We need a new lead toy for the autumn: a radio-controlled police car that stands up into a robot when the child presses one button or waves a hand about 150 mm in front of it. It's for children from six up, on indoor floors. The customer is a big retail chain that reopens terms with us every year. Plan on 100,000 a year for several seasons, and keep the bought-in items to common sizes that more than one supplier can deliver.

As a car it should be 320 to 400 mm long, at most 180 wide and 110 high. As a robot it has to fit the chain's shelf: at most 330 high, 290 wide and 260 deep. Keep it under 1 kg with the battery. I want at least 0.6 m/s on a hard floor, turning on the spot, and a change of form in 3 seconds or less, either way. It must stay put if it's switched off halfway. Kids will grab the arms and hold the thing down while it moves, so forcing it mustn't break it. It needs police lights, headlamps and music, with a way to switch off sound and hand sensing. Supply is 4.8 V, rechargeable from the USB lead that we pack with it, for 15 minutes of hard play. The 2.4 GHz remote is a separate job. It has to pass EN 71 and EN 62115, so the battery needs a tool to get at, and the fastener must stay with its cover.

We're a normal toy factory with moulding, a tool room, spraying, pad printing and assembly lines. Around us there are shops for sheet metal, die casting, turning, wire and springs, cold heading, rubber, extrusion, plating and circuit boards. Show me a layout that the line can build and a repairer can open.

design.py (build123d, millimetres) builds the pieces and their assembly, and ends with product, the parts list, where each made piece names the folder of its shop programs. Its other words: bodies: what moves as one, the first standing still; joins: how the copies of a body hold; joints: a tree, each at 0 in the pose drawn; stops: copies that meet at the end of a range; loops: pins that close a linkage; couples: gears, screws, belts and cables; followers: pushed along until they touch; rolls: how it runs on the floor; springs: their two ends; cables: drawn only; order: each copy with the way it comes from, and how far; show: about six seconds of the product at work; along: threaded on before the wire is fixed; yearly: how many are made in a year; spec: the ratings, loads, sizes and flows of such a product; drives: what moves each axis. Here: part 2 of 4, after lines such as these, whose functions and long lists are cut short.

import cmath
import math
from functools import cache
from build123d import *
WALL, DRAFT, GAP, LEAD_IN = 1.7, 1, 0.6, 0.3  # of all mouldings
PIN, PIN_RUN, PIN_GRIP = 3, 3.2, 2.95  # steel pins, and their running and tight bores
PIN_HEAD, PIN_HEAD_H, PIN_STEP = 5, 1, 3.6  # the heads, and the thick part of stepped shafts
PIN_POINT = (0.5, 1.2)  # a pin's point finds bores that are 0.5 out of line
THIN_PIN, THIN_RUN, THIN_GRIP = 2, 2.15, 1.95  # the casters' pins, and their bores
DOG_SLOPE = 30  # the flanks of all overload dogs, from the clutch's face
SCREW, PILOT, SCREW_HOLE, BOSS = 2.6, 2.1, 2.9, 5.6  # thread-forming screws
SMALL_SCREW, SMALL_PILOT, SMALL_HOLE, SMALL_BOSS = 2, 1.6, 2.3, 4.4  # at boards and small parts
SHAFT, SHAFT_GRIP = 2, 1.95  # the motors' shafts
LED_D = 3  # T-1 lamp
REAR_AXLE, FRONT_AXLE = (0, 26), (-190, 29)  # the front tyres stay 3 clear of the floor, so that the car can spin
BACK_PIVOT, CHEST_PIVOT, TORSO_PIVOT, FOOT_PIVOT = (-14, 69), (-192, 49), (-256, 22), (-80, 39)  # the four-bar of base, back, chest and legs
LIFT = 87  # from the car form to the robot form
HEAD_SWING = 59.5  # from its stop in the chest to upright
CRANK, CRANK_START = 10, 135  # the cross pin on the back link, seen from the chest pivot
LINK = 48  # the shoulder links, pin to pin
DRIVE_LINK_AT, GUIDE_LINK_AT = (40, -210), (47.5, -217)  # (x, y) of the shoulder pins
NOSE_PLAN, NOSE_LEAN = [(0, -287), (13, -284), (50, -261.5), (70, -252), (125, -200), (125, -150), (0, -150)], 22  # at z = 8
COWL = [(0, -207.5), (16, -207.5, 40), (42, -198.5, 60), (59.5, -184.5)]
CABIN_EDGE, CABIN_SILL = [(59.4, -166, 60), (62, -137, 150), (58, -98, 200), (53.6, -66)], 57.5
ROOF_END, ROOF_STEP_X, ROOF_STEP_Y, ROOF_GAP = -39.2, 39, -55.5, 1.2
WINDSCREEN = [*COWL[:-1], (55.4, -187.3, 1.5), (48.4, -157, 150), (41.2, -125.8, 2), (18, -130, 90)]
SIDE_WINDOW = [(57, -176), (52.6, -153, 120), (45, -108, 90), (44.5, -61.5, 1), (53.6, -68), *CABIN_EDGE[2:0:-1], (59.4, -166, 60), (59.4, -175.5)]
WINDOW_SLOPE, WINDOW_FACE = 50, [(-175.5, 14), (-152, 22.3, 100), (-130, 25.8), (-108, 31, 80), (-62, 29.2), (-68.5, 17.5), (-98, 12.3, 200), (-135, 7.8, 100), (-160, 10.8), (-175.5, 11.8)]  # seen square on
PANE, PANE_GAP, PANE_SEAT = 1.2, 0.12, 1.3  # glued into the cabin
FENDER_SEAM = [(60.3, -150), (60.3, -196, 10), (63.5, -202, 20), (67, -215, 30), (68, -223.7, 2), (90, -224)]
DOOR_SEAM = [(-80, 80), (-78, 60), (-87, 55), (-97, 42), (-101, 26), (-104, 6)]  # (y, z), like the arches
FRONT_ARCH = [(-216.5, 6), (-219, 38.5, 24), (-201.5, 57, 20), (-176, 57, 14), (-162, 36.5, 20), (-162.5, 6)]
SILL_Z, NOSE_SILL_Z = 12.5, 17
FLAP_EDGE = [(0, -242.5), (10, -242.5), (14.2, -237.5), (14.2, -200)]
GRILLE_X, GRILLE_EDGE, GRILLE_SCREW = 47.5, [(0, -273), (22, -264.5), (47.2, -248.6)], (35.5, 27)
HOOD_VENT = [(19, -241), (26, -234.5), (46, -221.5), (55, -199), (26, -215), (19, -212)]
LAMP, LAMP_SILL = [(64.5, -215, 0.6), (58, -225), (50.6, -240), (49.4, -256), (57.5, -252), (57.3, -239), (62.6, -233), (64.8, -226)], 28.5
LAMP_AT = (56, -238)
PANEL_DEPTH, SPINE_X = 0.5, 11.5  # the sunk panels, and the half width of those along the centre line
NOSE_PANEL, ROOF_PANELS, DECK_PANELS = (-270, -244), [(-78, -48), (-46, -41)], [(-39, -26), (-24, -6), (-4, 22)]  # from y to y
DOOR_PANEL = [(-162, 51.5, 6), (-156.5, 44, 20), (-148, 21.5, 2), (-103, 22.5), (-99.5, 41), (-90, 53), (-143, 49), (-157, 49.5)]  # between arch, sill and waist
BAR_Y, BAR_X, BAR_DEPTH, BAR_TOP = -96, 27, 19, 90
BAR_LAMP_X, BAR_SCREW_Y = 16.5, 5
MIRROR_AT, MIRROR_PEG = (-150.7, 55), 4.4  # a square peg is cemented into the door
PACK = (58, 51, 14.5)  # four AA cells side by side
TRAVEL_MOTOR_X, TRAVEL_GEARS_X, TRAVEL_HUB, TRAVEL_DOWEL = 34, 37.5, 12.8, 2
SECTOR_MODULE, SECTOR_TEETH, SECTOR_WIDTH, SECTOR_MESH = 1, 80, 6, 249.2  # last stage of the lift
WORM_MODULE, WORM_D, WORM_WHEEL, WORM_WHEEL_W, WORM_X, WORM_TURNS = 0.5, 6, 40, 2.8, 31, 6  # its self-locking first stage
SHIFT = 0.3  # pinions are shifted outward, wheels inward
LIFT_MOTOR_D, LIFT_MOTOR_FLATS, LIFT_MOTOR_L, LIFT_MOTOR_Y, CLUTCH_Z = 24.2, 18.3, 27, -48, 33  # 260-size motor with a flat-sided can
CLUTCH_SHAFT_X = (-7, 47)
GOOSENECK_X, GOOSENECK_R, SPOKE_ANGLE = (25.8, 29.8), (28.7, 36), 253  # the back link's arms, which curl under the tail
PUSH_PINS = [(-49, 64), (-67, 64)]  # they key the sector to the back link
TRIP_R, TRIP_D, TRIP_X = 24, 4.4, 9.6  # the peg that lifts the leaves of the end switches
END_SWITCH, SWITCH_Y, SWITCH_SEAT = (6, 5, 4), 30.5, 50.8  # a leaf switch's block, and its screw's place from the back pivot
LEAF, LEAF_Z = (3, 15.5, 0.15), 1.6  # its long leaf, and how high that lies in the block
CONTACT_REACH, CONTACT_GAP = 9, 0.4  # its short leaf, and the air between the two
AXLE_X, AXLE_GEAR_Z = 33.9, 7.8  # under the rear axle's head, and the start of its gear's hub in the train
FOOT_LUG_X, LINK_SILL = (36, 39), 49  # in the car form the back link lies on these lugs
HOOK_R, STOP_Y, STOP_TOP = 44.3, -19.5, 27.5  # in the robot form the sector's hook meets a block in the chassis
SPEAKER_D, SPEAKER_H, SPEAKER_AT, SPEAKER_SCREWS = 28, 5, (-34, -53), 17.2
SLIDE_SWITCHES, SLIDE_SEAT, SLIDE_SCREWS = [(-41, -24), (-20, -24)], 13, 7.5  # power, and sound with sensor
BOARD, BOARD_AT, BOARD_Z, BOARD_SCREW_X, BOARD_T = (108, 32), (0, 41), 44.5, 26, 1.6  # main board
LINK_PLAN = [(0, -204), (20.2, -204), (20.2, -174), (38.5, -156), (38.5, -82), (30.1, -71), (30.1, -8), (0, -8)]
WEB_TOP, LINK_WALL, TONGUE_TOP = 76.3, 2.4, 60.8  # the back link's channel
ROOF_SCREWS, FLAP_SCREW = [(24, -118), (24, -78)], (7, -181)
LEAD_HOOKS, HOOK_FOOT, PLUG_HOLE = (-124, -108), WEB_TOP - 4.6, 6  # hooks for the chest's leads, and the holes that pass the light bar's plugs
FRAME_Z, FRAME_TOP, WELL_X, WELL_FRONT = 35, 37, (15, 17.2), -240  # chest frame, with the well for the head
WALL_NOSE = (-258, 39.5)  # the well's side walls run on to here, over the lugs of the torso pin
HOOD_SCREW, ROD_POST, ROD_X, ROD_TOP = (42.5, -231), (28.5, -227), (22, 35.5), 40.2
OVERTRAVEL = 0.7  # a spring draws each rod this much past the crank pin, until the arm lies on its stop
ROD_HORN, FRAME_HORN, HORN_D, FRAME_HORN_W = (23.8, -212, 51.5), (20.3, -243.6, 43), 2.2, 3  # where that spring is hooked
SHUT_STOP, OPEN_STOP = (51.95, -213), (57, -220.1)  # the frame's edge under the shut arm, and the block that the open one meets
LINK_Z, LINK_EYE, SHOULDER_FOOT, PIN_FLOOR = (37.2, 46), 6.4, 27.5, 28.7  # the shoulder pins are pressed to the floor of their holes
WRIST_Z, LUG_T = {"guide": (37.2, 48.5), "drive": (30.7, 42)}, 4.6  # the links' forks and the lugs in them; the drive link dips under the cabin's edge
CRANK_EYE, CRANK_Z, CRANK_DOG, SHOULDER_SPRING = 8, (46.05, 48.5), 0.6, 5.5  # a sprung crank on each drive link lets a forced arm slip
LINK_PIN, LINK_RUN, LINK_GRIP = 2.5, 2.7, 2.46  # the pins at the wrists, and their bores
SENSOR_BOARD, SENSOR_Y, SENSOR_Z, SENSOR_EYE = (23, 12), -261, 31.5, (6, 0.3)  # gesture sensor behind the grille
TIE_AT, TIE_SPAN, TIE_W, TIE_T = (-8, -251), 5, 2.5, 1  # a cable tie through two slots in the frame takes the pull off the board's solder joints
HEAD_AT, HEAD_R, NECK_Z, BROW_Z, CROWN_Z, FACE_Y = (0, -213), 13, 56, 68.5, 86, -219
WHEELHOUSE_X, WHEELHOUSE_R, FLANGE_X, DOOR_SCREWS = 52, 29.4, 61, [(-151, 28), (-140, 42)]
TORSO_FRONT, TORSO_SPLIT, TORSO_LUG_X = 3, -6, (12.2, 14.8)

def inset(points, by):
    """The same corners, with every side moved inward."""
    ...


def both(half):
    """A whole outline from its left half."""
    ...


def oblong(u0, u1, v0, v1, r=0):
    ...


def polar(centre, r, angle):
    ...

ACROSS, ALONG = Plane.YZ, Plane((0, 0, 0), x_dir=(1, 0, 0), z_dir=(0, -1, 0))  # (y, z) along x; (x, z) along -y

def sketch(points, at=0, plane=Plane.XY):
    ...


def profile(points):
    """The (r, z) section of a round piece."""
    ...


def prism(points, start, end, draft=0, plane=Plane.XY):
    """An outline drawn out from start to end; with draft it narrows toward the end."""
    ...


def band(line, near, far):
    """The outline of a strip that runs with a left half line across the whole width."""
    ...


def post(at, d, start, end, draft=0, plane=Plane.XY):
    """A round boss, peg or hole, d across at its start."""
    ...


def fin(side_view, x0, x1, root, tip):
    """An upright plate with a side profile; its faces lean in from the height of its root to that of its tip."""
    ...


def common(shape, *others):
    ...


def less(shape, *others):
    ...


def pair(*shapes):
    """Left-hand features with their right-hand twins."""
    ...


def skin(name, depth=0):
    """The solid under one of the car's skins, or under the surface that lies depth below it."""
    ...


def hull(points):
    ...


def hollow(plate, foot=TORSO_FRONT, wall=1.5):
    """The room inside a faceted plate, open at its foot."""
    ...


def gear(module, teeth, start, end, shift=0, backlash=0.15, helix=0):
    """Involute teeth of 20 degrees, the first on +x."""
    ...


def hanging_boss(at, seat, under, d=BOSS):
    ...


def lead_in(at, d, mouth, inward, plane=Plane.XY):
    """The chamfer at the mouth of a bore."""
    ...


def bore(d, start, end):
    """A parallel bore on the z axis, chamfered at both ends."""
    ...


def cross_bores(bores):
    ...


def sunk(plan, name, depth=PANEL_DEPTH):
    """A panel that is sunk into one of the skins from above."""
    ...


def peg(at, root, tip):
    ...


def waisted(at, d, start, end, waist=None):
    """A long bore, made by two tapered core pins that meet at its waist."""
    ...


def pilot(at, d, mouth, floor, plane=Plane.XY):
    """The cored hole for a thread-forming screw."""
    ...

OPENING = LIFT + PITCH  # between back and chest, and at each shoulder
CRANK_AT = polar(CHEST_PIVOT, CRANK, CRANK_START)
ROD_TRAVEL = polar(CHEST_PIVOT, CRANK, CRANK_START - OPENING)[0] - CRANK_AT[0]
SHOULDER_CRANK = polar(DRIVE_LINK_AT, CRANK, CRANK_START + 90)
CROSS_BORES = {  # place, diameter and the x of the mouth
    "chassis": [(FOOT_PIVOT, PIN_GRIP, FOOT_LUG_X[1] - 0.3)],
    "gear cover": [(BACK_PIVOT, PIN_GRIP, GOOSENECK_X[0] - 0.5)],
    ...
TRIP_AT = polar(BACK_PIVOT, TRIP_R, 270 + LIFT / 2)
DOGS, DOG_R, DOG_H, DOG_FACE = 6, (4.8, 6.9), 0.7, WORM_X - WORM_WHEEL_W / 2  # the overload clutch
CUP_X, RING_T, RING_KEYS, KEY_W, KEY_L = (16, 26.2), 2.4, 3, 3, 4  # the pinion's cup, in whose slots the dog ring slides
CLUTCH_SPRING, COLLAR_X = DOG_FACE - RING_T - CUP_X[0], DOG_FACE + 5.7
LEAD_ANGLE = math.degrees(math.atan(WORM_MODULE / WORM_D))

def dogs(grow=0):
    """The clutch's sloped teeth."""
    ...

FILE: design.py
def make_dog_ring():
    """It alone gives way along the shaft, so that no gear has to slide under load."""
    back = DOG_FACE - RING_T
    key = prism(oblong(0.4 - DOG_R[1], -DOG_R[0] + 0.3, -KEY_W / 2, KEY_W / 2), back, back - KEY_L, 0.55)
    with BuildPart() as part:
        add([post((0, 0), 2 * DOG_R[1], back, DOG_FACE), *dogs()])
        with PolarLocations(0, RING_KEYS):
            add(key)
        add(bore(PIN_STEP + 0.2, back, DOG_FACE), mode=Mode.SUBTRACT)
    return part.part


def make_worm_wheel():
    with BuildPart() as part:
        add([gear(WORM_MODULE, WORM_WHEEL, DOG_FACE, DOG_FACE + WORM_WHEEL_W, 0, 0.1, LEAD_ANGLE), post((0, 0), 6, DOG_FACE + 2, COLLAR_X)])
        add([*bore(PIN_STEP + 0.15, DOG_FACE, COLLAR_X), *dogs(0.04)], mode=Mode.SUBTRACT)
    return part.part


def make_worm():
    """One start, right-handed; the ends are chamfered down to the root."""
    lead, r = math.pi * WORM_MODULE, WORM_D / 2
    tip, root, length = r + WORM_MODULE, r - 1.25 * WORM_MODULE, WORM_TURNS * lead
    half = lambda radius: lead / 4 + (radius - r) * math.tan(math.radians(20))
    gap = profile([(root, -half(root)), (tip + 0.2, -half(tip + 0.2)), (tip + 0.2, half(tip + 0.2)), (root, half(root))])
    groove = Solid.sweep(gap, Wire(Edge.make_helix(lead, lead, r)), is_frenet=True).rotate(Axis.Z, 180)
    with BuildPart() as part:
        revolve(profile([(SHAFT_GRIP / 2, 0), (root - 0.15, 0), (tip, 1.3), (tip, length - 1.3), (root - 0.15, length), (SHAFT_GRIP / 2, length)]), Axis.Z)
        for k in range(-1, WORM_TURNS + 1):
            add(groove.moved(Pos(0, 0, k * lead)), mode=Mode.SUBTRACT, clean=False)
    return part.part


def make_sector():
    """Drawn about the back pivot as it stands in the car form, with x toward the tail."""
    root, half = SECTOR_MODULE * (SECTOR_TEETH / 2 - 1.25 - SHIFT), SECTOR_WIDTH / 2
    first, last, inner = SECTOR_MESH - 6.75, SECTOR_MESH + LIFT + 9.75, GOOSENECK_R[0] + 0.8
    fan = lambda a, b, r: Solid.make_cylinder(r, SECTOR_WIDTH, Plane((0, 0, -half), x_dir=(*polar((0, 0), 1, a), 0)), b - a)
    teeth = gear(SECTOR_MODULE, SECTOR_TEETH, -half, half, -SHIFT).rotate(Axis.Z, SECTOR_MESH)
    near, far, trip = [(p[0] - BACK_PIVOT[0], p[1] - BACK_PIVOT[1]) for p in (*PUSH_PINS, TRIP_AT)]
    tongue = [(-inner - 2, 0), (far[0] - 4.5, 0, 4), (far[0] - 4.5, far[1] - 4.5, 4), polar((0, 0), root - 1, 218)]
    stop = STOP_Y - BACK_PIVOT[0]
    hook = common(prism(oblong(stop, 0.5, -50, 2 - root), -1.9, 1.9), post((0, 0), 2 * HOOK_R, -half, half)).rotate(Axis.Z, LIFT)
    with BuildPart() as part:
        add([common(teeth, fan(first, last, 50)), fan(180, first + 1, root), fan(last - 1, 270 + LIFT, root), hook, prism(tongue, -half, half)])
        add(less(fan(170, SPOKE_ANGLE - 2, inner), post((0, 0), 7.2, -half, half)), mode=Mode.SUBTRACT)
        add(post((0, 0), 7.2, -half, half))
        web = common(fan(SPOKE_ANGLE - 2, 270 + LIFT, 50).moved(Pos(*polar((0, 0), 3.6, (SPOKE_ANGLE + last) / 2))), post((0, 0), 2 * root - 4.4, -half, half))
        arm = less(fan(194, SPOKE_ANGLE - 2, root - 1.8).fuse(prism(inset(tongue, 1.8), -half, half)), post((0, 0), 2 * inner + 3.6, -5, 5), *(post(at, 6.6, -5, 5) for at in (near, far)))
        add([pocket.moved(Pos(0, 0, way * (half + 1.4))) for pocket in (less(web, post((0, 0), 7, -5, 5)), max(arm.solids(), key=lambda s: s.volume)) for way in (-1, 1)], mode=Mode.SUBTRACT)
        add(post(trip, TRIP_D + 0.3, 0, TRIP_X + 2.4, 0.85))
        add([hole.moved(Pos(*at)) for at, d in (((0, 0), PIN_RUN), (near, PIN_GRIP), (far, PIN_GRIP)) for hole in bore(d, -half, half)], mode=Mode.SUBTRACT)
    return part.part


# ================================================================ steel pins: head under z = 0, shank along +z
# Diameter, length and the knurled stretches of each. The rear axle is plain where it runs, between gear and wheel.
PINS = {
    "main": (PIN, 61, (33.6, 36.4)),
    "foot": (PIN, 79.5, (0.5, 3)),
    "chest": (PIN, 41.3, (0.5, 3)),
    "caster": (THIN_PIN, 21, (14.5, 19.8)),
    "roller": (THIN_PIN, 10.2, (2.4, 6.8)),
    "crank": (PIN, 52, (6.2, 8.4)),
    "stub": (PIN, 23.5, (12, 22.3)),
    "axle": (PIN, 35.5, (11.8, 16), (21, 34.3)),
    "shoulder": (PIN, 20, (12, 18.8)),
    "drive": (PIN, 25.8, (17.8, 24.6)),
    "wrist": (LINK_PIN, 12.5, (3.8, 7.8)),
}


def pin_profile(kind):
    """The rear axle has a step, against which its gear is pressed."""
    (d, length, *_), (narrow, point), step = PINS[kind], PIN_POINT, TRAVEL_GEARS_X + AXLE_GEAR_Z - AXLE_X
    r = d / 2
    neck = [(PIN_STEP / 2, 0), (PIN_STEP / 2, step), (r, step)] if kind == "axle" else [(r, 0)]
    head = neck[0][0] + (PIN_HEAD - PIN) / 2
    return [(0, -PIN_HEAD_H), (head - 0.3, -PIN_HEAD_H), (head, 0.3 - PIN_HEAD_H), (head, 0), *neck, (r, length - point), (r - narrow, length), (0, length)]


def headed_pin(kind):
    with BuildPart() as part:
        revolve(profile(pin_profile(kind)), Axis.Z)
    return part.part


def make_roller_pin():
    return headed_pin("roller")


def make_main_pin():
    return headed_pin("main")


def make_foot_pin():
    return headed_pin("foot")


def make_chest_pin():
    return headed_pin("chest")


def make_caster_pin():
    return headed_pin("caster")


def make_crank_pin():
    return headed_pin("crank")


def make_drive_pin():
    return headed_pin("drive")


def make_front_axle():
    return headed_pin("stub")


def make_rear_axle():
    return headed_pin("axle")


def make_shoulder_pin():
    return headed_pin("shoulder")


def make_wrist_pin():
    return headed_pin("wrist")


def clutch_shaft_profile():
    """The pinion is pressed up to its step, which sets the spring; the worm wheel bears on its collar."""
    (start, end), r, step, collar = CLUTCH_SHAFT_X, PIN / 2, PIN_STEP / 2, (PIN_STEP + PIN_HEAD - PIN) / 2
    return [(0, start), (r - 0.3, start), (r, start + 0.3), (r, CUP_X[0]), (step, CUP_X[0]), (step, COLLAR_X), (collar, COLLAR_X), (collar, COLLAR_X + PIN_HEAD_H), (r, COLLAR_X + PIN_HEAD_H), (r, end - 0.3), (r - 0.3, end), (0, end)]


def make_clutch_shaft():
    with BuildPart() as part:
        revolve(profile(clutch_shaft_profile()), Axis.Z)
    return part.part


# Wire, outside diameter, active coils and free length of each spring
SPRINGS = {"clutch": (0.6, 6.2, 7, 18), "shoulder": (0.6, 6.2, 4, 11), "rod": (0.6, 5.6, 28, 24)}
# The rod spring is drawn between its horns, without the hooks that reach round them
ROD_HOOKS = [Vector(FRAME_HORN) + Vector(0, FRAME_HORN_W / 2, 0), Vector(ROD_HORN) + Vector(0, ROD_TRAVEL - HORN_D / 2, 0)]
ROD_SPRING = round((ROD_HOOKS[1] - ROD_HOOKS[0]).length - 1, 1)


def coil(kind, fitted):
    wire, outer, *_ = SPRINGS[kind]
    with BuildPart() as part:
        with BuildSketch():
            Circle(outer / 2)
            Circle(outer / 2 - wire, mode=Mode.SUBTRACT)
        extrude(amount=fitted)
    return part.part


def make_clutch_spring():
    return coil("clutch", CLUTCH_SPRING)


def make_shoulder_spring():
    return coil("shoulder", SHOULDER_SPRING)


def make_rod_spring():
    return coil("rod", ROD_SPRING)


# ================================================================ boards and bought parts
def make_main_board():
    with BuildPart() as part:
        with BuildSketch():
            Rectangle(*BOARD)
            with GridLocations(2 * BOARD_SCREW_X, 0, 2, 1):
                Circle(1.1, mode=Mode.SUBTRACT)
        extrude(amount=BOARD_T)
    return part.part


def make_sensor_board():
    with BuildPart() as part:
        with BuildSketch():
            Rectangle(*SENSOR_BOARD)
            Circle(1.1, mode=Mode.SUBTRACT)
        extrude(amount=BOARD_T)
    return part.part


def make_screw(d, length):
    r = d / 2
    with BuildPart() as part:
        revolve(profile([(0, -length), (0.1 * d, -length), (r, 0.8 * d - length), (r, 0), (0.95 * d, 0), (0.95 * d, 0.48 * d), (0.64 * d, 0.83 * d), (0, 0.83 * d)]), Axis.Z)
        with Locations((0, 0, 0.83 * d)):
            Box(d, 0.25 * d, 0.8 * d, mode=Mode.SUBTRACT)
            Box(0.25 * d, d, 0.8 * d, mode=Mode.SUBTRACT)
    return part.part


CAPTIVE_L, CAPTIVE_THREAD, CLIP_BORE, CLIP_T = 10, 4.1, 2.3, 0.6  # the battery door's screw, grooved for a DIN 6799 clip


def make_captive_screw():
    low = CAPTIVE_THREAD - CAPTIVE_L
    groove = [(1.5, low), (CLIP_BORE / 2, low), (CLIP_BORE / 2, low + CLIP_T + 0.05), (1.5, low + CLIP_T + 0.05)]
    with BuildPart() as part:
        revolve(profile([(0, -CAPTIVE_L), (1.2, -CAPTIVE_L), (1.5, 0.3 - CAPTIVE_L), *groove, (1.5, 0), (2.8, 0), (2.8, 1.4), (1.9, 2.4), (0, 2.4)]), Axis.Z)
        with Locations((0, 0, 2.4)):
            Box(3, 0.75, 2.4, mode=Mode.SUBTRACT)
            Box(0.75, 3, 2.4, mode=Mode.SUBTRACT)
    return part.part


def make_clip():
    """Open toward +y."""
    with BuildPart() as part:
        with BuildSketch():
            Circle(3)
            Circle(CLIP_BORE / 2, mode=Mode.SUBTRACT)
            Rectangle(1.9, 4, align=(Align.CENTER, Align.MIN), mode=Mode.SUBTRACT)
        extrude(amount=CLIP_T)
    return part.part


def make_insert():
    with BuildPart() as part:
        revolve(profile(oblong(1.5, 2, -4, 0)), Axis.Z)
    return part.part


def make_dowel(d, length):
    with BuildPart() as part:
        Cylinder(d / 2, length, align=(Align.CENTER, Align.CENTER, Align.MIN))
        chamfer(part.edges().filter_by(GeomType.CIRCLE), 0.1 * d)
    return part.part


def make_washer():
    with BuildPart() as part:
        revolve(profile(oblong(1.6, 3.5, 0, 0.5)), Axis.Z)
    return part.part


def make_led():
    with BuildPart() as part:
        revolve(profile([(0, 0), (1.9, 0), (1.9, 1), (LED_D / 2, 1), (LED_D / 2, 5.16, 1.4), (0, 5.16)]), Axis.Z)
        add([prism(oblong(x - 0.25, x + 0.25, -0.25, 0.25), -4, 0.5) for x in (-1.25, 1.25)])
    return part.part


def make_travel_motor():
    with BuildPart() as part:
        add([common(post((0, 0), 20, -25, 0), prism(oblong(-11, 11, -7.5, 7.5), -26, 1)), post((0, 0), 10, -27, -24), post((0, 0), 6, -1, 1.6)])
        add(post((0, 0), SHAFT + 0.03, -24, 2), mode=Mode.SUBTRACT)
    return part.part


def make_travel_rotor():
    with BuildPart() as part:
        add(post((0, 0), SHAFT, -24, 9.5))
    return part.part


def make_lift_motor():
    with BuildPart() as part:
        add([common(post((0, 0), LIFT_MOTOR_D, -LIFT_MOTOR_L, 0), prism(oblong(-LIFT_MOTOR_FLATS / 2, LIFT_MOTOR_FLATS / 2, -15, 15), -30, 1)), post((0, 0), 6, -LIFT_MOTOR_L - 2, 2)])
    return part.part


def make_lift_rotor():
    with BuildPart() as part:
        add(post((0, 0), SHAFT, 2, 14))
    return part.part


PLUG_X, PLUG_NOSE = (-38.5, -31), oblong(-37.5, -32, 1, 5.5)  # the pack's SM plug, beside the cells


def make_battery():
    length, width, height = PACK
    with BuildPart() as part:
        add(prism(oblong(-length / 2, length / 2, 0, height, height / 2 - 0.3), -width / 2, width / 2, plane=ALONG))
        add([prism(oblong(*PLUG_X, 12, 19), 0, 6.5), prism(PLUG_NOSE, -13, -6, plane=ALONG), prism([(-36, 18), (-36, 23.5, 3), (-28, 23.5), (-28, 21), (-33.5, 21), (-33.5, 18)], 3, 5.5)])  # its keyed plug and lead
    return part.part


def make_battery_socket():
    """Drawn where it sits on the pack's plug."""
    with BuildPart() as part:
        add([prism(oblong(*PLUG_X, 0, 12), 0, 6.5), prism(oblong(PLUG_X[0] + 2, PLUG_X[1] - 2, 3, 12), 6, 8.2)])
        add([prism(inset(PLUG_NOSE, 0.02), -13, -5.5, plane=ALONG), *(post((sum(PLUG_X) / 2 + way, 3.25), 1.5, 1, -6, plane=ALONG) for way in (-1, 1))], mode=Mode.SUBTRACT)
    return part.part


def make_cable_tie():
    """Round the chest frame's floor and the leads under it."""
    loop = oblong(-TIE_SPAN / 2, TIE_SPAN / 2, FRAME_Z - 0.9, FRAME_TOP)
    with BuildPart() as part:
        extrude(sketch(inset([(*p, 0.2) for p in loop], -TIE_T), plane=ALONG), TIE_W / 2, both=True)
        add(prism(oblong(-2.2, 2.2, -2.2, 2.2, 0.5), FRAME_TOP, FRAME_TOP + 3.5))
        add(prism(loop, -5, 5, plane=ALONG), mode=Mode.SUBTRACT)
    return part.part


def make_speaker():
    with BuildPart() as part:
        revolve(profile([(0, 1), (SPEAKER_D / 2 - 1.5, 0.4), (SPEAKER_D / 2 - 1.5, 0), (SPEAKER_D / 2, 0), (SPEAKER_D / 2, 2.4), (9, 3), (9, SPEAKER_H), (0, SPEAKER_H)]), Axis.Z)
    return part.part


def make_slide_switch():
    """Ears on z = 0, knob downward."""
    with BuildPart() as part:
        add([prism(oblong(-9.7, 9.7, -2.8, 2.8, 2), 0, 0.5), prism(oblong(-5.2, 5.2, -2.8, 2.8), 0, 5), *(prism(oblong(x - 0.6, x + 0.6, -0.25, 0.25), 4, 8) for x in (-3, 0, 3))])
        add([post((way * SLIDE_SCREWS, 0), SMALL_HOLE, -1, 1) for way in (-1, 1)], mode=Mode.SUBTRACT)
    return part.part


def make_slide_knob():
    with BuildPart() as part:
        add(prism(oblong(-1.5, 1.5, -1.5, 1.5), -8.5, 0))
    return part.part


def make_end_switch():
    """On z = 0 about its screw hole, with the leaves toward -y and the lugs behind."""
    width, depth, height = END_SWITCH
    with BuildPart() as part:
        add(prism(oblong(-width / 2, width / 2, -depth / 2, depth / 2), 0, height))
        add([prism(oblong(-1, 1, 0, depth / 2 + 2.5), z, z + 0.2) for z in (LEAF_Z, height - 0.6)])
        add(post((0, 0), SMALL_HOLE, -1, height + 1), mode=Mode.SUBTRACT)
    return part.part


def leaf(length):
    """From the lower edge of its root."""
    width, _, thickness = LEAF
    with BuildPart() as part:
        extrude(sketch(oblong(-width / 2, width / 2, -length, 0)), thickness)
    return part.part


def make_end_leaf():
    return leaf(LEAF[1])


def make_end_contact():
    return leaf(CONTACT_REACH)


# ================================================================ back: cabin, windows, flap, light bar and the link that carries them
def cabin_plan(grow=0):
    return inset(both([*COWL, *CABIN_EDGE, (52.5, ROOF_STEP_Y), (ROOF_STEP_X, ROOF_STEP_Y), (ROOF_STEP_X, ROOF_END), (0, ROOF_END)][1:-1]), -grow)


def windows():
    """Plans of the windscreen and of the left window, run out past the cabin's edge."""
    return [both([(16, -212), (57, -194), *WINDSCREEN[3:]]), [(66, -176.5), *SIDE_WINDOW[:5], (70, -80)]]


def make_cabin():
    screen, side = (less(prism(plan, 50, 100, -0.6), skin("cabin", -0.1)) for plan in windows())
    roof_room = both([(18, -127.5), (39.5, -123), (42.5, -105), (42, -58), (ROOF_STEP_X - 2, -57), (ROOF_STEP_X - 2, ROOF_END + 3)])
    opening = both([(11, -212), (11, -203), (40, -194.5), (51, -185), (38, -130.5), (18, -134)])
    with BuildPart() as part:
        add(common(skin("cabin", -WALL), prism(cabin_plan(0.1), CABIN_SILL, 100, 0.6)))
        add([skin("cabin", PANE_SEAT), screen, *pair(side), prism(opening, 50, 100, -0.6)], mode=Mode.SUBTRACT)
        add(common(skin("cabin"), prism(roof_room, 50, 100)), mode=Mode.SUBTRACT)
        add(pair(*(hanging_boss(at, WEB_TOP, skin("cabin", -0.9)) for at in ROOF_SCREWS)))
        add(pair(*(pilot(at, PILOT, WEB_TOP, WEB_TOP + 7) for at in ROOF_SCREWS)), mode=Mode.SUBTRACT)
        add([post((0, BAR_Y + way * BAR_SCREW_Y), SMALL_BOSS + 0.4, 80, 95) for way in (-1, 1)], mode=Mode.SUBTRACT)
        add(pair(post((BAR_LAMP_X, BAR_Y), PLUG_HOLE, 80, 95)), mode=Mode.SUBTRACT)
        add([sunk(oblong(-SPINE_X, SPINE_X, *span), "cabin", PANEL_DEPTH - WALL) for span in ROOF_PANELS], mode=Mode.SUBTRACT)
    return part.part


def pane(plan):
    return less(common(skin("cabin", -PANE_GAP - PANE), prism(plan, CABIN_SILL, 100, 0.6)), skin("cabin", -PANE_GAP))


def make_windscreen():
    wipers = [[(-27, -200.6), (-27, -199.4), (1, -202.6), (1, -204.4)], [(4, -203), (4, -201.8), (36, -196.6), (36, -198.4)]]
    with BuildPart() as part:
        add(pane(both(WINDSCREEN[1:])))
        add([less(common(prism(wiper, 50, 100), skin("cabin", -PANE - 0.9)), skin("cabin", -0.6)) for wiper in wipers])
    return part.part


def side_window(side):
    with BuildPart() as part:
        add(common(pane(SIDE_WINDOW), prism(WINDOW_FACE, 70, 110, plane=ACROSS.rotated((0, WINDOW_SLOPE - 90, 0)))))
        if side < 0:
            mirror(about=Plane.YZ, mode=Mode.REPLACE)
    return part.part


def make_window_left():
    return side_window(1)


def make_window_right():
    return side_window(-1)


FLAP_RIB = [(-232, 54.9), (-210, 61.5), (-198, 62.5), (-187, 64), (-190, 61.2), (-202, 58.3), (-212, 57)]
FLAP_STEM = [(-211, 60.2), (-211, 61.8), (-206, 61.6), (-198, 63.5), (-190, 66), (-177, 66), (-177, 62.8), (-189.6, 62.8), (-198.5, 61), (-201, 60.9), (-206, 59.9)]  # screwed to the back link


def make_flap():
    plan = inset(both([*FLAP_EDGE[1:-1], (FLAP_EDGE[-1][0], COWL[0][1])]), GAP)
    brace = both([(0, -223), (12, -219.5), (12, -209.5), (10.8, -209.5), (10.8, -218.5), (0, -221.7)])
    ribs = [brace, *(oblong(x - 0.5, x + 0.5, -239, -221) for x in (-6, 6))]
    with BuildPart() as part:
        add(common(skin("nose"), prism(plan, 40, 80)))
        add(skin("nose", WALL), mode=Mode.SUBTRACT)
        add([less(common(skin("nose", 0.8), prism(rib, 40, 80)), skin("nose", 2.6)) for rib in ribs])
        extrude(sketch(FLAP_STEM, plane=ACROSS), 10, both=True)
        add(pair(fin(FLAP_RIB, 8.4, 9.9, 66, 55)))
        add(pair(post(FLAP_SCREW, SMALL_BOSS, TONGUE_TOP, 65, -DRAFT), post(FLAP_SCREW, SMALL_BOSS, 65, 68.5, DRAFT)))
        add(pair(pilot(FLAP_SCREW, SMALL_PILOT, TONGUE_TOP, 67.5)), mode=Mode.SUBTRACT)
    return part.part


def bar_lens_plan():
    return [(8.4, BAR_Y - 8, 0.8), (BAR_X - 1, BAR_Y - 8, 3), (BAR_X - 1, BAR_Y + 8, 3), (8.4, BAR_Y + 8, 0.8)]


def make_bar_base():
    plan = [(x, y, 3.5) for x, y in both([(BAR_X, BAR_Y - BAR_DEPTH / 2), (BAR_X, BAR_Y + BAR_DEPTH / 2)])]
    seat = [p[:2] for p in bar_lens_plan()]
    siren, screws = oblong(-8, 8, BAR_Y - 8.5, BAR_Y + 8.5, 2), [(0, BAR_Y + way * BAR_SCREW_Y) for way in (-1, 1)]
    with BuildPart() as part:
        add(prism(plan, 83, BAR_TOP, 2))
        add(prism(siren, BAR_TOP - 0.5, BAR_TOP + 4.5, 10))
        add([prism(oblong(x - 0.7, x + 0.7, BAR_Y - 6, BAR_Y + 6), BAR_TOP + 4, BAR_TOP + 5.2, 5) for x in (-4.5, -1.5, 1.5, 4.5)])
        add(pair(less(prism(inset(seat, 1.6), BAR_TOP - 0.5, BAR_TOP + 1.2), prism(inset(seat, 2.8), BAR_TOP, BAR_TOP + 2))))
        add([prism(inset(plan, 1.5), 82, BAR_TOP - 1.5, 2), prism(inset(siren, 1.5), BAR_TOP - 2, BAR_TOP + 3, 10)], mode=Mode.SUBTRACT)
        add(skin("cabin", -WALL - 0.05), mode=Mode.SUBTRACT)
        add([post(at, SMALL_BOSS - 0.2, WEB_TOP, BAR_TOP + 3.5, -0.5) for at in screws])
        add([pilot(at, SMALL_PILOT, WEB_TOP, BAR_TOP + 2) for at in screws], mode=Mode.SUBTRACT)
        add(pair(post((BAR_LAMP_X, BAR_Y), LED_D + 0.1, BAR_TOP - 2, BAR_TOP + 1)), mode=Mode.SUBTRACT)
    return part.part


def make_bar_lens():
    plan = [(x, y - BAR_Y, min(r, 1.6) + 0.6) for x, y, r in bar_lens_plan()]
    with BuildPart() as part:
        add(prism(plan, 0, 5.3, 12))
        fillet(part.edges().group_by(Axis.Z)[-1], 0.9)
        add([prism(oblong(x - 0.5, x + 0.5, -5, 5), 5, 5.7, 10) for x in (13, 17, 21)])
        add(prism(inset([p[:2] for p in plan], 1.5), -1, 1.3), mode=Mode.SUBTRACT)
        add(prism(inset([p[:2] for p in plan], 1.9), 1, 4, 12), mode=Mode.SUBTRACT)
    return part.part


def link_top():
    """The back link's upper edge, from the gooseneck's hub to the crank."""
    inner, y, z = GOOSENECK_R[0], *BACK_PIVOT
    hub = [(y + 5, z + 4, 3.4), (y - 3, z + 4, 3.2)]
    neck = [(*polar(BACK_PIVOT, inner + 0.3, SPOKE_ANGLE - 6), 1), (*polar(BACK_PIVOT, inner / math.cos(math.radians(17)), 226), 24), (*polar(BACK_PIVOT, inner / math.cos(math.radians(17)), 194), 24)]
    return [*hub, *neck, (y - inner - 1, WEB_TOP), (-135, WEB_TOP), (-160, 71), (-172, 67), (-176, TONGUE_TOP), (-200.5, TONGUE_TOP, 2), (-202.6, 56)]


def link_room():
    room = [(0, 20), (0, 90), (-43, 90), (-43, WEB_TOP - WALL), (-134.8, WEB_TOP - WALL), (-159.5, 69.3), (-171, 65.5), (-175, TONGUE_TOP - 1.8), (-185, TONGUE_TOP - 1.8), (-185, 90), (-210, 90), (-210, 20)]
    channel = inset(both([(20.2, -210), *LINK_PLAN[2:-3], *((GOOSENECK_X[0] + LINK_WALL + 0.3, y) for y in (-69, -2))]), LINK_WALL)
    return common(prism(channel, 33, 91, 0.55), prism(room, -50, 50, plane=ACROSS))


def hook_windows():
    return [prism(oblong(-9.1, -2.2, y - 1.8, y + 1.8), HOOK_FOOT + 1, WEB_TOP + 1, -0.55) for y in LEAD_HOOKS]


def make_back_link():
    outer = GOOSENECK_R[1]
    lower = [(-196, 47), (-193, 44.6, 3), (-187, 46.5, 3), (-178, 56), (-168, 59.5), (-152, 63.5), (-138, 60), (-122, LINK_SILL, 5), (-88, LINK_SILL, 5), (-76, 56), (-56, 56), (*polar(BACK_PIVOT, outer + 1.2, 222), 20), (*polar(BACK_PIVOT, outer + 0.6, 244), 12), (*polar(BACK_PIVOT, outer, SPOKE_ANGLE + 5.6), 3.5)]
    (y, z), (far, _) = PUSH_PINS
    hook = [(x, HOOK_FOOT + rise) for x, rise in ((-9.6, 0), (-2.6, 0), (-2.6, 1.3), (-3.3, 2.3), (-3.7, 2.3), (-3.8, 1.4), (-9.6, 1.4))]
    with BuildPart() as part:
        add(common(prism(both(LINK_PLAN[1:-1]), 33, 78, 0.55), prism([*link_top(), *lower], -50, 50, plane=ACROSS)))
        add(link_room(), mode=Mode.SUBTRACT)
        add(pair(fin([(y + 4.6, WEB_TOP - 1), (y + 4.2, z - 4.2, 3.5), (far - 4.2, z - 4.2, 3.5), (far - 10, WEB_TOP - 1)], SECTOR_WIDTH / 2 + 0.2, SECTOR_WIDTH / 2 + 2.8, WEB_TOP, z - 5)))
        add(pair(fin([(-102, WEB_TOP - 1), (-104, HOOK_FOOT), (-128, HOOK_FOOT), (-134, WEB_TOP - 1)], 9, 10.3, WEB_TOP, HOOK_FOOT)))  # the harness lies between these ribs
        add(hook_windows(), mode=Mode.SUBTRACT)
        add([prism(hook, -at - 1.5, -at + 1.5, plane=ALONG) for at in LEAD_HOOKS])  # the leads are pressed in from the side, over the barb
        add(cross_bores(CROSS_BORES["back link"]), mode=Mode.SUBTRACT)
        add([*pair(*(post(at, SCREW_HOLE, 70, 80) for at in ROOF_SCREWS), post(FLAP_SCREW, SMALL_HOLE, 55, 65), post((BAR_LAMP_X, BAR_Y), PLUG_HOLE, 70, 80)), *(post((0, BAR_Y + way * BAR_SCREW_Y), SMALL_HOLE, 70, 80) for way in (-1, 1))], mode=Mode.SUBTRACT)
    return part.part


# ================================================================ chest
@cache
def nose(depth=0):
    """The nose's skin, closed in front by its leaning face."""
    return common(skin("nose", depth), prism(inset(both(NOSE_PLAN[:-1]), depth * 1.08), 8, 62 + depth, NOSE_LEAN).fuse(prism(oblong(-90, 90, -225, -160), 50, 80)))


def fender(grow=0):
    """The part of the left front that goes with the door."""
    return prism(inset([*FENDER_SEAM, (90, FENDER_SEAM[0][1])], -grow), 5, 80, 0.6 if grow else 0)


def lamp_opening(play=0):
    return prism(inset(LAMP, 0.2 + play), LAMP_SILL + 3 * play, 70, -0.55)


def make_hood():
    notch = [*FLAP_EDGE[1:-1], (FLAP_EDGE[-1][0], COWL[0][1] - GAP)]
    cowl = [(x + 0.3, y - GAP, *r) for x, y, *r in COWL[1:]]
    behind = both([*notch, (cowl[0][0] + 8, cowl[0][1] + 1.5, 30), cowl[1], (56.5, -187.8), (70, -187.8), (70, -170)])
    with BuildPart() as part:
        add(nose())
        add([nose(WALL), prism(oblong(-90, 90, -300, -170), 0, NOSE_SILL_Z)], mode=Mode.SUBTRACT)
        add(common(skin("nose", WALL), prism(oblong(-GRILLE_X, GRILLE_X, -300, -240), 10, 60, 1)), mode=Mode.SUBTRACT)
        add([prism(behind, 40, 80), *pair(fender(GAP + 0.4))], mode=Mode.SUBTRACT)
        add([*pair(sunk(HOOD_VENT, "nose", 0.6)), sunk(oblong(-SPINE_X + 1, SPINE_X - 1, *NOSE_PANEL), "nose")], mode=Mode.SUBTRACT)
        add(pair(lamp_opening(), prism([(59.5, 10), (64, 10), (63, 26), (60.5, 26)], 240, 260, plane=ALONG)), mode=Mode.SUBTRACT)
        add(pair(hanging_boss(HOOD_SCREW, FRAME_TOP, skin("nose", 0.9))))
        add(pair(pilot(HOOD_SCREW, PILOT, FRAME_TOP, FRAME_TOP + 12.5)), mode=Mode.SUBTRACT)
    return part.part


def lamp_lens(side):
    facets = [oblong(45, 70, y - 0.4, y + 0.4) for y in (-223, -228, -233)]
    with BuildPart() as part:
        add(common(nose(), lamp_opening(0.04)))
        add(nose(WALL), mode=Mode.SUBTRACT)
        add([less(prism(facet, 40, 70), skin("nose", 0.4)) for facet in facets], mode=Mode.SUBTRACT)
        if side < 0:
            mirror(about=Plane.YZ, mode=Mode.REPLACE)
    return part.part

def make_lens_left():
    return lamp_lens(1)


def make_lens_right():
    return lamp_lens(-1)


SPLITTER_TOP = [(19.2, 25), (20.8, 19.2), (47, NOSE_SILL_Z), (80, NOSE_SILL_Z)]


def make_splitter():
    plan = [(0, -277.5), (20, -273), (23, -277), (68.5, -249.5), (74, -226), (48, -226), (46, -225.4), (37, -225.4), (37, -256), (20, -262)]
    under = [(80, NOSE_SILL_Z - 1.9), (47, NOSE_SILL_Z - 1.9), (19.3, 17.4), (17.7, 23.2)]
    canard = [(66.9, -248.5, 16), (68.3, -248.8, 16), (72.2, -227, 16), (73.6, -227, 16), (68.4, -243, 28), (69.3, -243.2, 28), (72.15, -227.6, 18.5), (73.3, -227.6, 18.5)]
    with BuildPart() as part:
        add(common(prism(both(plan), 10, 30), prism(both([*SPLITTER_TOP, *under]), 200, 300, plane=ALONG)))
        add(pair(hull(canard), post(HOOD_SCREW, BOSS + 2 * WALL + 0.4, NOSE_SILL_Z - 0.5, FRAME_Z, 0.7)))
        add(pair(post(HOOD_SCREW, BOSS + 0.5, 10, FRAME_Z - WALL, 0.7), post(HOOD_SCREW, SCREW_HOLE, 30, 40)), mode=Mode.SUBTRACT)
    return part.part


def grille_band(front, back):
    return prism(band(GRILLE_EDGE, front, back), 10, 60)


def make_grille():
    face = both([*((x + 0.15, z + 0.1) for x, z in SPLITTER_TOP[:3]), (46.6, 50)])
    fang = [(21.4, -263, 19.5), (24.2, -263, 19.5), (21.9, -276, 19.8), (23.4, -276, 19.8), (21.9, -275.5, 21.3), (23.4, -275.5, 21.3), (21.4, -263, 34), (24.2, -263, 34), (21.7, -267, 29), (23.9, -267, 29)]
    eyes = [(way * SENSOR_EYE[0], SENSOR_Z + SENSOR_EYE[1]) for way in (-1, 1)]
    with BuildPart() as part:
        add(common(grille_band(0, 2), prism(face, 245, 275, 0.55, ALONG)))
        add([common(grille_band(-1.6, 1), prism(oblong(way * 26, way * 45, z, z + 1.7), 246, 266, 0.55, ALONG)) for way in (-1, 1) for z in (24, 29.5, 35)])
        add(common(grille_band(-1.6, 1), prism(oblong(-20, 20, 25.7, 27.3), 262, 276, 0.55, ALONG)))
        add(common(part.part, skin("nose", WALL + 0.15)), mode=Mode.REPLACE)
        add(pair(hull(fang), common(post(GRILLE_SCREW, BOSS, 243, 262, -0.6, ALONG), grille_band(1, 30))))
        add(common(post((0, SENSOR_Z), SMALL_BOSS, -SENSOR_Y + BOARD_T, 275, -0.6, ALONG), grille_band(1, 30), skin("nose", WALL + 0.3)))
        add([common(shroud, grille_band(1, 30), skin("nose", WALL + 0.3)) for shroud in (post(eyes[0], 6.6, BOARD_T + 0.8 - SENSOR_Y, 275, -0.6, ALONG), prism(oblong(-4, -1.5, SENSOR_Z - 1, SENSOR_Z + 1), BOARD_T + 0.9 - SENSOR_Y, 275, -0.6, ALONG))])  # keeps the emitter's light from the receiver
        add([*pair(pilot(GRILLE_SCREW, PILOT, 243, 252.5, ALONG)), pilot((0, SENSOR_Z), SMALL_PILOT, BOARD_T - SENSOR_Y, 269.5, ALONG), *(post(at, 4.4, 262, 280, 0.6, ALONG) for at in eyes)], mode=Mode.SUBTRACT)
    return part.part


LEVER_EDGE = [(-212, NECK_Z - 2), (-194, 45.3)]  # the head lever's lower edge, which comes to rest on the frame's stop


def make_chest_frame():
    # Carries the hood, the grille, the push rods and the shoulder pins
    floor = [(20, -259), (37, -246), (47, -243), (52.5, -241.6), (58.5, -240), (60, -235), (OPEN_STOP[0] + 0.3, -230), (OPEN_STOP[0] + 0.3, OPEN_STOP[1] + 0.1), (SHUT_STOP[0] - 0.6, OPEN_STOP[1] + 0.1), (SHUT_STOP[0] - 0.6, SHUT_STOP[1] - 2), SHUT_STOP, (SHUT_STOP[0], SHUT_STOP[1] + 3), (42, -200.5), (21, -199), (17.2, -199), (17.2, -194.5)]
    y, z = CHEST_PIVOT
    wall = [(WALL_NOSE[0] - 0.1, FRAME_Z + 1), WALL_NOSE, (WELL_FRONT - WALL + 0.2, 49), (-230, 53.5), (-213, 58.5), (-206, 58.5), (-204, 53.2), (y + 4.2, z + 4.2, 4), (y + 4.2, z - 2, 4), (-194.5, FRAME_Z + 1)]
    a, b = (complex(*CHEST_PIVOT) + (complex(*p) - complex(*CHEST_PIVOT)) * cmath.rect(1, math.radians(HEAD_SWING)) for p in LEVER_EDGE)
    stop = [(v, a.imag + (v - a.real) * (b - a).imag / (b - a).real) for v in (-198.6, -194.9)]
    lug = [(TORSO_PIVOT[0] - 3.2, FRAME_Z + 1), (TORSO_PIVOT[0] - 2.9, TORSO_PIVOT[1] - 4, 2.5), (TORSO_PIVOT[0] + 4, TORSO_PIVOT[1] - 4, 3.5), (TORSO_PIVOT[0] + 8, FRAME_Z + 1)]
    pad = [(21.3, -230.5), (32, -230.5), (38, -224), (51.1, -223), (51.1, -210.5), (42, -202), (21.3, -202.5)]  # stiffens the floor under the shoulders
    (gx, gz), (hx, hy, hz), r = GRILLE_SCREW, FRAME_HORN, FRAME_HORN_W / 2
    horn = [(hy - r - 0.1, FRAME_Z + 1), (hy - r, hz + 1), (hy - r - 1.4, hz + 1), (hy - r - 1.3, hz + 2.8), (hy + r, hz + 2.8), (hy + r + 0.1, hz - 3.5), (hy + 7, FRAME_Z + 1)]
    with BuildPart() as part:
        add(prism(both(floor), FRAME_Z, FRAME_TOP))
        add(prism(oblong(-WELL_X[0] + 0.05, WELL_X[0] - 0.05, WELL_FRONT, -198.8), 30, 40), mode=Mode.SUBTRACT)
        add(pair(fin(wall, *WELL_X, FRAME_Z, 59)))
        add(prism(oblong(-16, 16, WELL_FRONT - WALL + 0.05, WELL_FRONT - 0.05), FRAME_Z + 1, 49, 0.6))
        add(prism([(-198.7, FRAME_Z + 1), *stop, (-194.8, FRAME_Z + 1)], -16, 16, plane=ACROSS))
        add(pair(fin(lug, TORSO_LUG_X[1] + 0.4, TORSO_LUG_X[1] + 3.2, FRAME_Z, 18)))
        add(pair(prism(oblong(ROD_X[0] - 1.7, ROD_X[0] - 0.15, hy, -205), FRAME_Z + 1, FRAME_TOP + 2.5), prism(oblong(ROD_X[1] + 0.15, ROD_X[1] + 1.7, -243, -216), FRAME_Z + 1, FRAME_TOP + 2.5)))
        add(pair(fin(horn, hx - r, hx + r, FRAME_Z, hz + 3), prism(oblong(OPEN_STOP[0] - 3, OPEN_STOP[0], OPEN_STOP[1] - 7, OPEN_STOP[1]), FRAME_Z + 1, FRAME_TOP + 6, 0.6)))
        add(pair(prism(oblong(hx - r - 0.2, hx + r + 0.2, hy - r - 1.8, hy - r - 0.1), FRAME_Z - 1, FRAME_TOP + 0.5)), mode=Mode.SUBTRACT)  # under the horn's lip
        add(pair(post(ROD_POST, 5.05, FRAME_Z + 1, ROD_TOP + 0.2, 0.6), prism(pad, FRAME_Z + 1, FRAME_Z - 1.2), *(post(at, LINK_EYE + 0.3, FRAME_Z + 1, SHOULDER_FOOT, DRAFT) for at in (DRIVE_LINK_AT, GUIDE_LINK_AT))))
        add(pair(prism(oblong(gx - 4, gx + 4, -243, -241), FRAME_Z + 1, gz - 3, 0.5)))
        add(pair(prism([(gx - 1.7, gz - 4), (gx + 1.7, gz - 4), (gx + 1.45, gz + 1.5, 1.3), (gx - 1.45, gz + 1.5, 1.3)], 238, 246, plane=ALONG)), mode=Mode.SUBTRACT)
        add(pair(pilot(ROD_POST, PILOT, ROD_TOP + 0.2, 30), post(HOOD_SCREW, SCREW_HOLE, 30, 40), post(LAMP_AT, LED_D + 0.1, 30, 40), *(hole for at in (DRIVE_LINK_AT, GUIDE_LINK_AT) for hole in (post(at, PIN_GRIP - 0.06, PIN_FLOOR, FRAME_TOP + 1, -0.55), lead_in(at, PIN, FRAME_TOP, -1)))), mode=Mode.SUBTRACT)
        add(cross_bores(CROSS_BORES["chest frame"]), mode=Mode.SUBTRACT)
        add([slot.moved(Pos(*TIE_AT)) for slot in pair(prism(oblong(TIE_SPAN / 2, TIE_SPAN / 2 + TIE_T + 0.6, -TIE_W / 2 - 0.3, TIE_W / 2 + 0.3), 30, 40))], mode=Mode.SUBTRACT)
    return part.part


def push_rod(side):
    # The crank pin pushes its rear tine, a spring draws it forward, and its slot holds the shoulder crank's peg close under the crank
    (x0, x1), (px, py), (hx, hy, hz), y, slot, foot = ROD_X, ROD_POST, ROD_HORN, CRANK_AT[0], SHOULDER_CRANK[1], FRAME_TOP + 0.1
    front, rear, inner = y - PIN / 2 - OVERTRAVEL, y + PIN / 2 + 0.02, DRIVE_LINK_AT[0] - CRANK - 1.8
    notch = CHEST_PIVOT[1] - PIN_HEAD / 2 - 0.4  # the chest pin goes in between horn and fork
    fork = [(hy - 4, foot + 1), (hy - 1.4, hz - 3), (hy + 1.8, hz - 3), (hy + 2.2, notch), (front - 2.2, notch), (front - 2, 60.2), (front - 0.06, 60.2), (front, 54), (rear, 54), (rear + 0.06, 60.2), (y + 3.8, 60.2), (y + 4.6, foot + 1)]
    with BuildPart() as part:
        add(prism([(x0, py - ROD_TRAVEL - 5), (x1, py - ROD_TRAVEL - 5), (x1, y - 10), (x0 + 5, y + 4.7), (x0, y + 4.7)], foot, ROD_TOP - 0.1))
        add([fin(fork, x0 + 0.1, x0 + 3.6, foot, 61), post((hx, hy), HORN_D + 0.1, hz - 3.5, hz + 3, 0.6)])
        add(prism(oblong(inner - 2, x1 - 0.1, slot - 4, slot + 4), foot + 1, CRANK_Z[0] - 0.3, 0.6))
        add(prism(oblong(px - 2.65, px + 2.65, py - ROD_TRAVEL - 2.7, py + 2.7 + OVERTRAVEL, 2.5), 30, 45), mode=Mode.SUBTRACT)
        add(prism(oblong(inner, x1 + 2, slot - 1.55, slot + 1.55), ROD_TOP - 0.1, 48, -0.55), mode=Mode.SUBTRACT)
        if side < 0:
            mirror(about=Plane.YZ, mode=Mode.REPLACE)
    return part.part


def make_push_rod_left():
    return push_rod(1)


def make_push_rod_right():
    return push_rod(-1)


def lug_z(kind, play=0):
    middle = sum(WRIST_Z[kind]) / 2
    return middle - LUG_T / 2 - play, middle + LUG_T / 2 + play


def fork_gap(kind, beyond=5):
    return prism(oblong(-5, 5, *lug_z(kind, 0.05)), 6.5 - LINK, -LINK - beyond, -0.55, ALONG)


def crank_dog(grow=0):
    """The V-rib under the crank's eye, along y."""
    top, tip = CRANK_Z[0] + 0.1, CRANK_Z[0] - CRANK_DOG - grow
    half = 0.25 + grow + (top - tip) / math.tan(math.radians(DOG_SLOPE))
    return prism([(-half, top), (-0.25 - grow, tip), (0.25 + grow, tip), (half, top)], 0.4 - CRANK_EYE / 2 - 30 * grow, CRANK_EYE / 2 - 0.4 + 30 * grow, plane=ALONG)


def shoulder_link(kind):
    """Along +y from its pin. The drive link's eye has one V-groove, so that a forced arm finds only its own place."""
    (low, high), (under, top) = LINK_Z if kind == "drive" else WRIST_Z[kind], WRIST_Z[kind]
    side_view = [(0, low), (15, low), (34, under), (LINK, under), (LINK, top), (30, top), (11, high), (0, high)]
    with BuildPart() as part:
        add([post((0, 0), CRANK_EYE + 0.2 if kind == "drive" else LINK_EYE + 0.2, low, high, DRAFT), post((0, LINK), LINK_EYE + 0.2, under, top, DRAFT)])
        add(fin(side_view, -1.8, 1.8, under, high))
        if kind == "drive":
            add(post((0, 0), 5, FRAME_TOP + 0.02, high))
            add(crank_dog(0.03), mode=Mode.SUBTRACT)
        add(fork_gap(kind), mode=Mode.SUBTRACT)
        add([*([post((0, 0), PIN_RUN, low - 1, high + 1)] if kind == "drive" else waisted((0, 0), PIN_RUN - 0.1, low, high)), post((0, LINK), LINK_RUN, under - 1, top + 1), lead_in((0, LINK), LINK_RUN, under, 1)], mode=Mode.SUBTRACT)
    return part.part


def make_guide_link():
    return shoulder_link("guide")


def make_drive_link():
    return shoulder_link("drive")


def shoulder_crank(side):
    """Along +y from its pin; its peg reaches down into the push rod, and its rib lies along the link."""
    low, high = CRANK_Z
    with BuildPart() as part:
        add([post((0, 0), CRANK_EYE, low, high), post((0, CRANK), 5.4, low, high), prism(oblong(-2.4, 2.4, 0, CRANK), low, high), crank_dog().rotate(Axis.Z, -side * CRANK_START)])
        add([post((0, 0), 4.85, high, high + SHOULDER_SPRING - 0.9, 0.6), peg((0, CRANK), low + 0.5, low - 3.6)])
        add(post((0, 0), PIN_RUN, low - 2, high + SHOULDER_SPRING), mode=Mode.SUBTRACT)
    return part.part


def make_shoulder_crank_left():
    return shoulder_crank(1)


def make_shoulder_crank_right():
    return shoulder_crank(-1)


# ================================================================ head, drawn raised
def dome(depth=0):
    r, top = HEAD_R - depth, CROWN_Z - 1 - depth
    return Solid.revolve(profile([(0, NECK_Z - depth), (r + 0.3, NECK_Z - depth), (r, top, r - 0.4), (0, top)]), 360, Axis.Z).moved(Pos(*HEAD_AT))


@cache
def helmet_body():
    x, y = HEAD_AT
    crest = [(y - 14.9, NECK_Z), (y - 14.4, CROWN_Z, 13), (y + 9, CROWN_Z - 0.4, 7), (y + 11.5, NECK_Z)]
    horn = [(y - 11.6, NECK_Z), (y - 11.2, 77), (y - 9.5, 83.2), (y - 4, 81), (y + 2, NECK_Z)]
    brow = hull([(way * a, y + b, z) for way in (-1, 1) for a, b, z in ((0.5, -16, NECK_Z), (0.5, -15.7, 70.5), (9.4, -11.2, NECK_Z), (9.2, -11, 72.5), (9, -6, NECK_Z), (8.8, -6, 75), (0.5, -12.5, 74))])
    nape = hull([(way * a, y + b, z) for way in (-1, 1) for a, b, z in ((5, 16.5, NECK_Z), (12.6, 8.5, NECK_Z), (11, 2, NECK_Z), (4, 12, 69), (10.5, 6, 69))])
    return dome().fuse(fin(crest, -2.4, 2.4, NECK_Z, CROWN_Z), *pair(fin(horn, 6.4, 8.8, NECK_Z, 84)), brow, nape)


def make_helmet():
    with BuildPart() as part:
        add(helmet_body())
        add([dome(1.5), prism(both([(10.3, NECK_Z - 1), (10, BROW_Z + 1.5), (0, BROW_Z - 0.5)]), -FACE_Y - 0.2, 240, plane=ALONG)], mode=Mode.SUBTRACT)
        add(common(post(HEAD_AT, SMALL_BOSS - 0.4, NECK_Z + 1.6, CROWN_Z, -0.5), dome(0.7)))
        add(pilot(HEAD_AT, SMALL_PILOT, NECK_Z + 1.6, NECK_Z + 16), mode=Mode.SUBTRACT)
    return part.part


def make_face_plate():
    """Drawn looking up +z, with y upward from the floor."""
    foot = -FACE_Y
    mask = hull([(way * x, y, foot + z) for way in (-1, 1) for x, y, z in ((9.7, 67.7, 0), (9.2, 64, 0), (2.8, 52.8, 0), (8.2, 67.3, 4.4), (7.4, 64, 4.3), (1.4, 53.6, 5), (2.4, 67.3, 7.6), (2.8, 59, 7.4))])
    nose_ridge = hull([(way * x, y, foot + z) for way in (-1, 1) for x, y, z in ((1.2, 67.2, 7), (2, 61.5, 7), (0.4, 66.8, 8.2), (0.7, 62.2, 9))])
    with BuildPart() as part:
        add([mask, nose_ridge])
        add(hollow(mask, foot, 1.3), mode=Mode.SUBTRACT)
        add(common(prism(oblong(-8, 8, NECK_Z - 0.07, NECK_Z + 1.67), foot + 8, foot, 0.5), mask))
        add(prism(oblong(-3.6, 3.6, NECK_Z, NECK_Z + 1.6), foot, foot - 9, 0.55))  # clamped under the helmet's boss
        add(prism(oblong(-1.2, 1.2, NECK_Z - 1, NECK_Z + 3), foot - 10, -HEAD_AT[1] + 1.1, DRAFT), mode=Mode.SUBTRACT)
        marks = [*([(way * x, y) for x, y in ((2.2, 64.6), (7, 65.4), (7.2, 66.7), (2.2, 66))] for way in (-1, 1)), oblong(-2.6, 2.6, 59.6, 60.4), [(-1.3, 58), (0, 55), (1.3, 58)]]
        add([less(prism(mark, foot + 3, foot + 10), mask.moved(Pos(0, 0, -0.6))) for mark in marks], mode=Mode.SUBTRACT)
    return part.part


def lever_top():
    """The head lever's upper edge; its heel lies under the crank pin."""
    angle = CRANK_START - OPENING
    heel = [polar(polar(CHEST_PIVOT, r, angle), PIN / 2, angle - 90) for r in (12, 7)]
    return [polar(heel[0], 2.4, angle - 90), *heel, (-192, 53.4), (-198, 53), (-201.3, 53), (-202.5, NECK_Z)]


def make_head_lever():
    # Swings the head up out of the chest
    with BuildPart() as part:
        add(prism(oblong(-13, 13, FACE_Y + 0.3, -202.6), NECK_Z - 2, NECK_Z))
        add(pair(fin([*LEVER_EDGE[:1], (*LEVER_EDGE[1], 2), (-189.5, 45.8, 2), *lever_top(), (LEVER_EDGE[0][0], NECK_Z)], WELL_X[0] - 2.8, WELL_X[0] - 0.3, NECK_Z + 1, 45)))
        add(pair(post(polar(HEAD_AT, HEAD_R - 2.4, 40), 2, NECK_Z - 1, NECK_Z + 2.5)))  # they centre the helmet
        add([post(HEAD_AT, SMALL_HOLE, 50, 60), *cross_bores(CROSS_BORES["head lever"])], mode=Mode.SUBTRACT)
    return part.part


# ================================================================ arms
def door_plan():
    sill = [(-162.5, SILL_Z), (-150, SILL_Z), (-146, SILL_Z + 2), (-102.7, SILL_Z + 2)]
    return [(-228, SILL_Z), (-228, 80), *DOOR_SEAM[:-1], *sill[::-1], *FRONT_ARCH[-2:0:-1], (FRONT_ARCH[0][0], SILL_Z)]


def door(side):
    bosses = [common(post(at, BOSS, FLANGE_X + WALL, 80, -0.6, ACROSS), skin("door", 0.9)) for at in DOOR_SCREWS]
    (y, z), half = MIRROR_AT, MIRROR_PEG / 2
    socket = oblong(y - half, y + half, z - half, z + half)
    with BuildPart() as part:
        add(common(skin("door"), prism(inset(door_plan(), -0.2), 52, 90, 0.6, ACROSS), fender().fuse(prism(oblong(50, 90, -170, -50), 5, 80))))
        add([skin("door", WALL), prism(cabin_plan(0.8), 40, 90)], mode=Mode.SUBTRACT)
        add(less(prism(DOOR_PANEL, 60, 90, -0.6, ACROSS), skin("door", PANEL_DEPTH)), mode=Mode.SUBTRACT)
        add([*bosses, common(prism(inset(socket, -WALL), 66, 80, -0.6, ACROSS), skin("door", 0.9))])
        add([*(pilot(at, PILOT, FLANGE_X + WALL, FLANGE_X + WALL + 7, ACROSS) for at in DOOR_SCREWS), prism(inset(socket, -0.13), 65, 80, 0.55, ACROSS)], mode=Mode.SUBTRACT)
        if side < 0:
            mirror(about=Plane.YZ, mode=Mode.REPLACE)
    return part.part


def make_door_left():
    return door(1)


def make_door_right():
    return door(-1)


def drum(depth=0):
    """The wheelhouse's round wall, or the room in it."""
    y, z = FRONT_AXLE
    r = WHEELHOUSE_R - depth + 0.4
    return prism([(y - r, 10), (y - r, z + r, r - 0.5), (y + r, z + r, r - 0.5), (y + r, 10)], 80, WHEELHOUSE_X + depth, 0.8, ACROSS)


WRISTS = {"drive": (DRIVE_LINK_AT[0], DRIVE_LINK_AT[1] + LINK), "guide": (GUIDE_LINK_AT[0], GUIDE_LINK_AT[1] + LINK)}
HUB_X = 45.8  # the seat of the front axle's head


def wrist_bores():
    """Open downward, where the pins enter."""
    return [post(at, LINK_GRIP, 0, lug_z(kind)[1] + 0.5) for kind, at in WRISTS.items()]
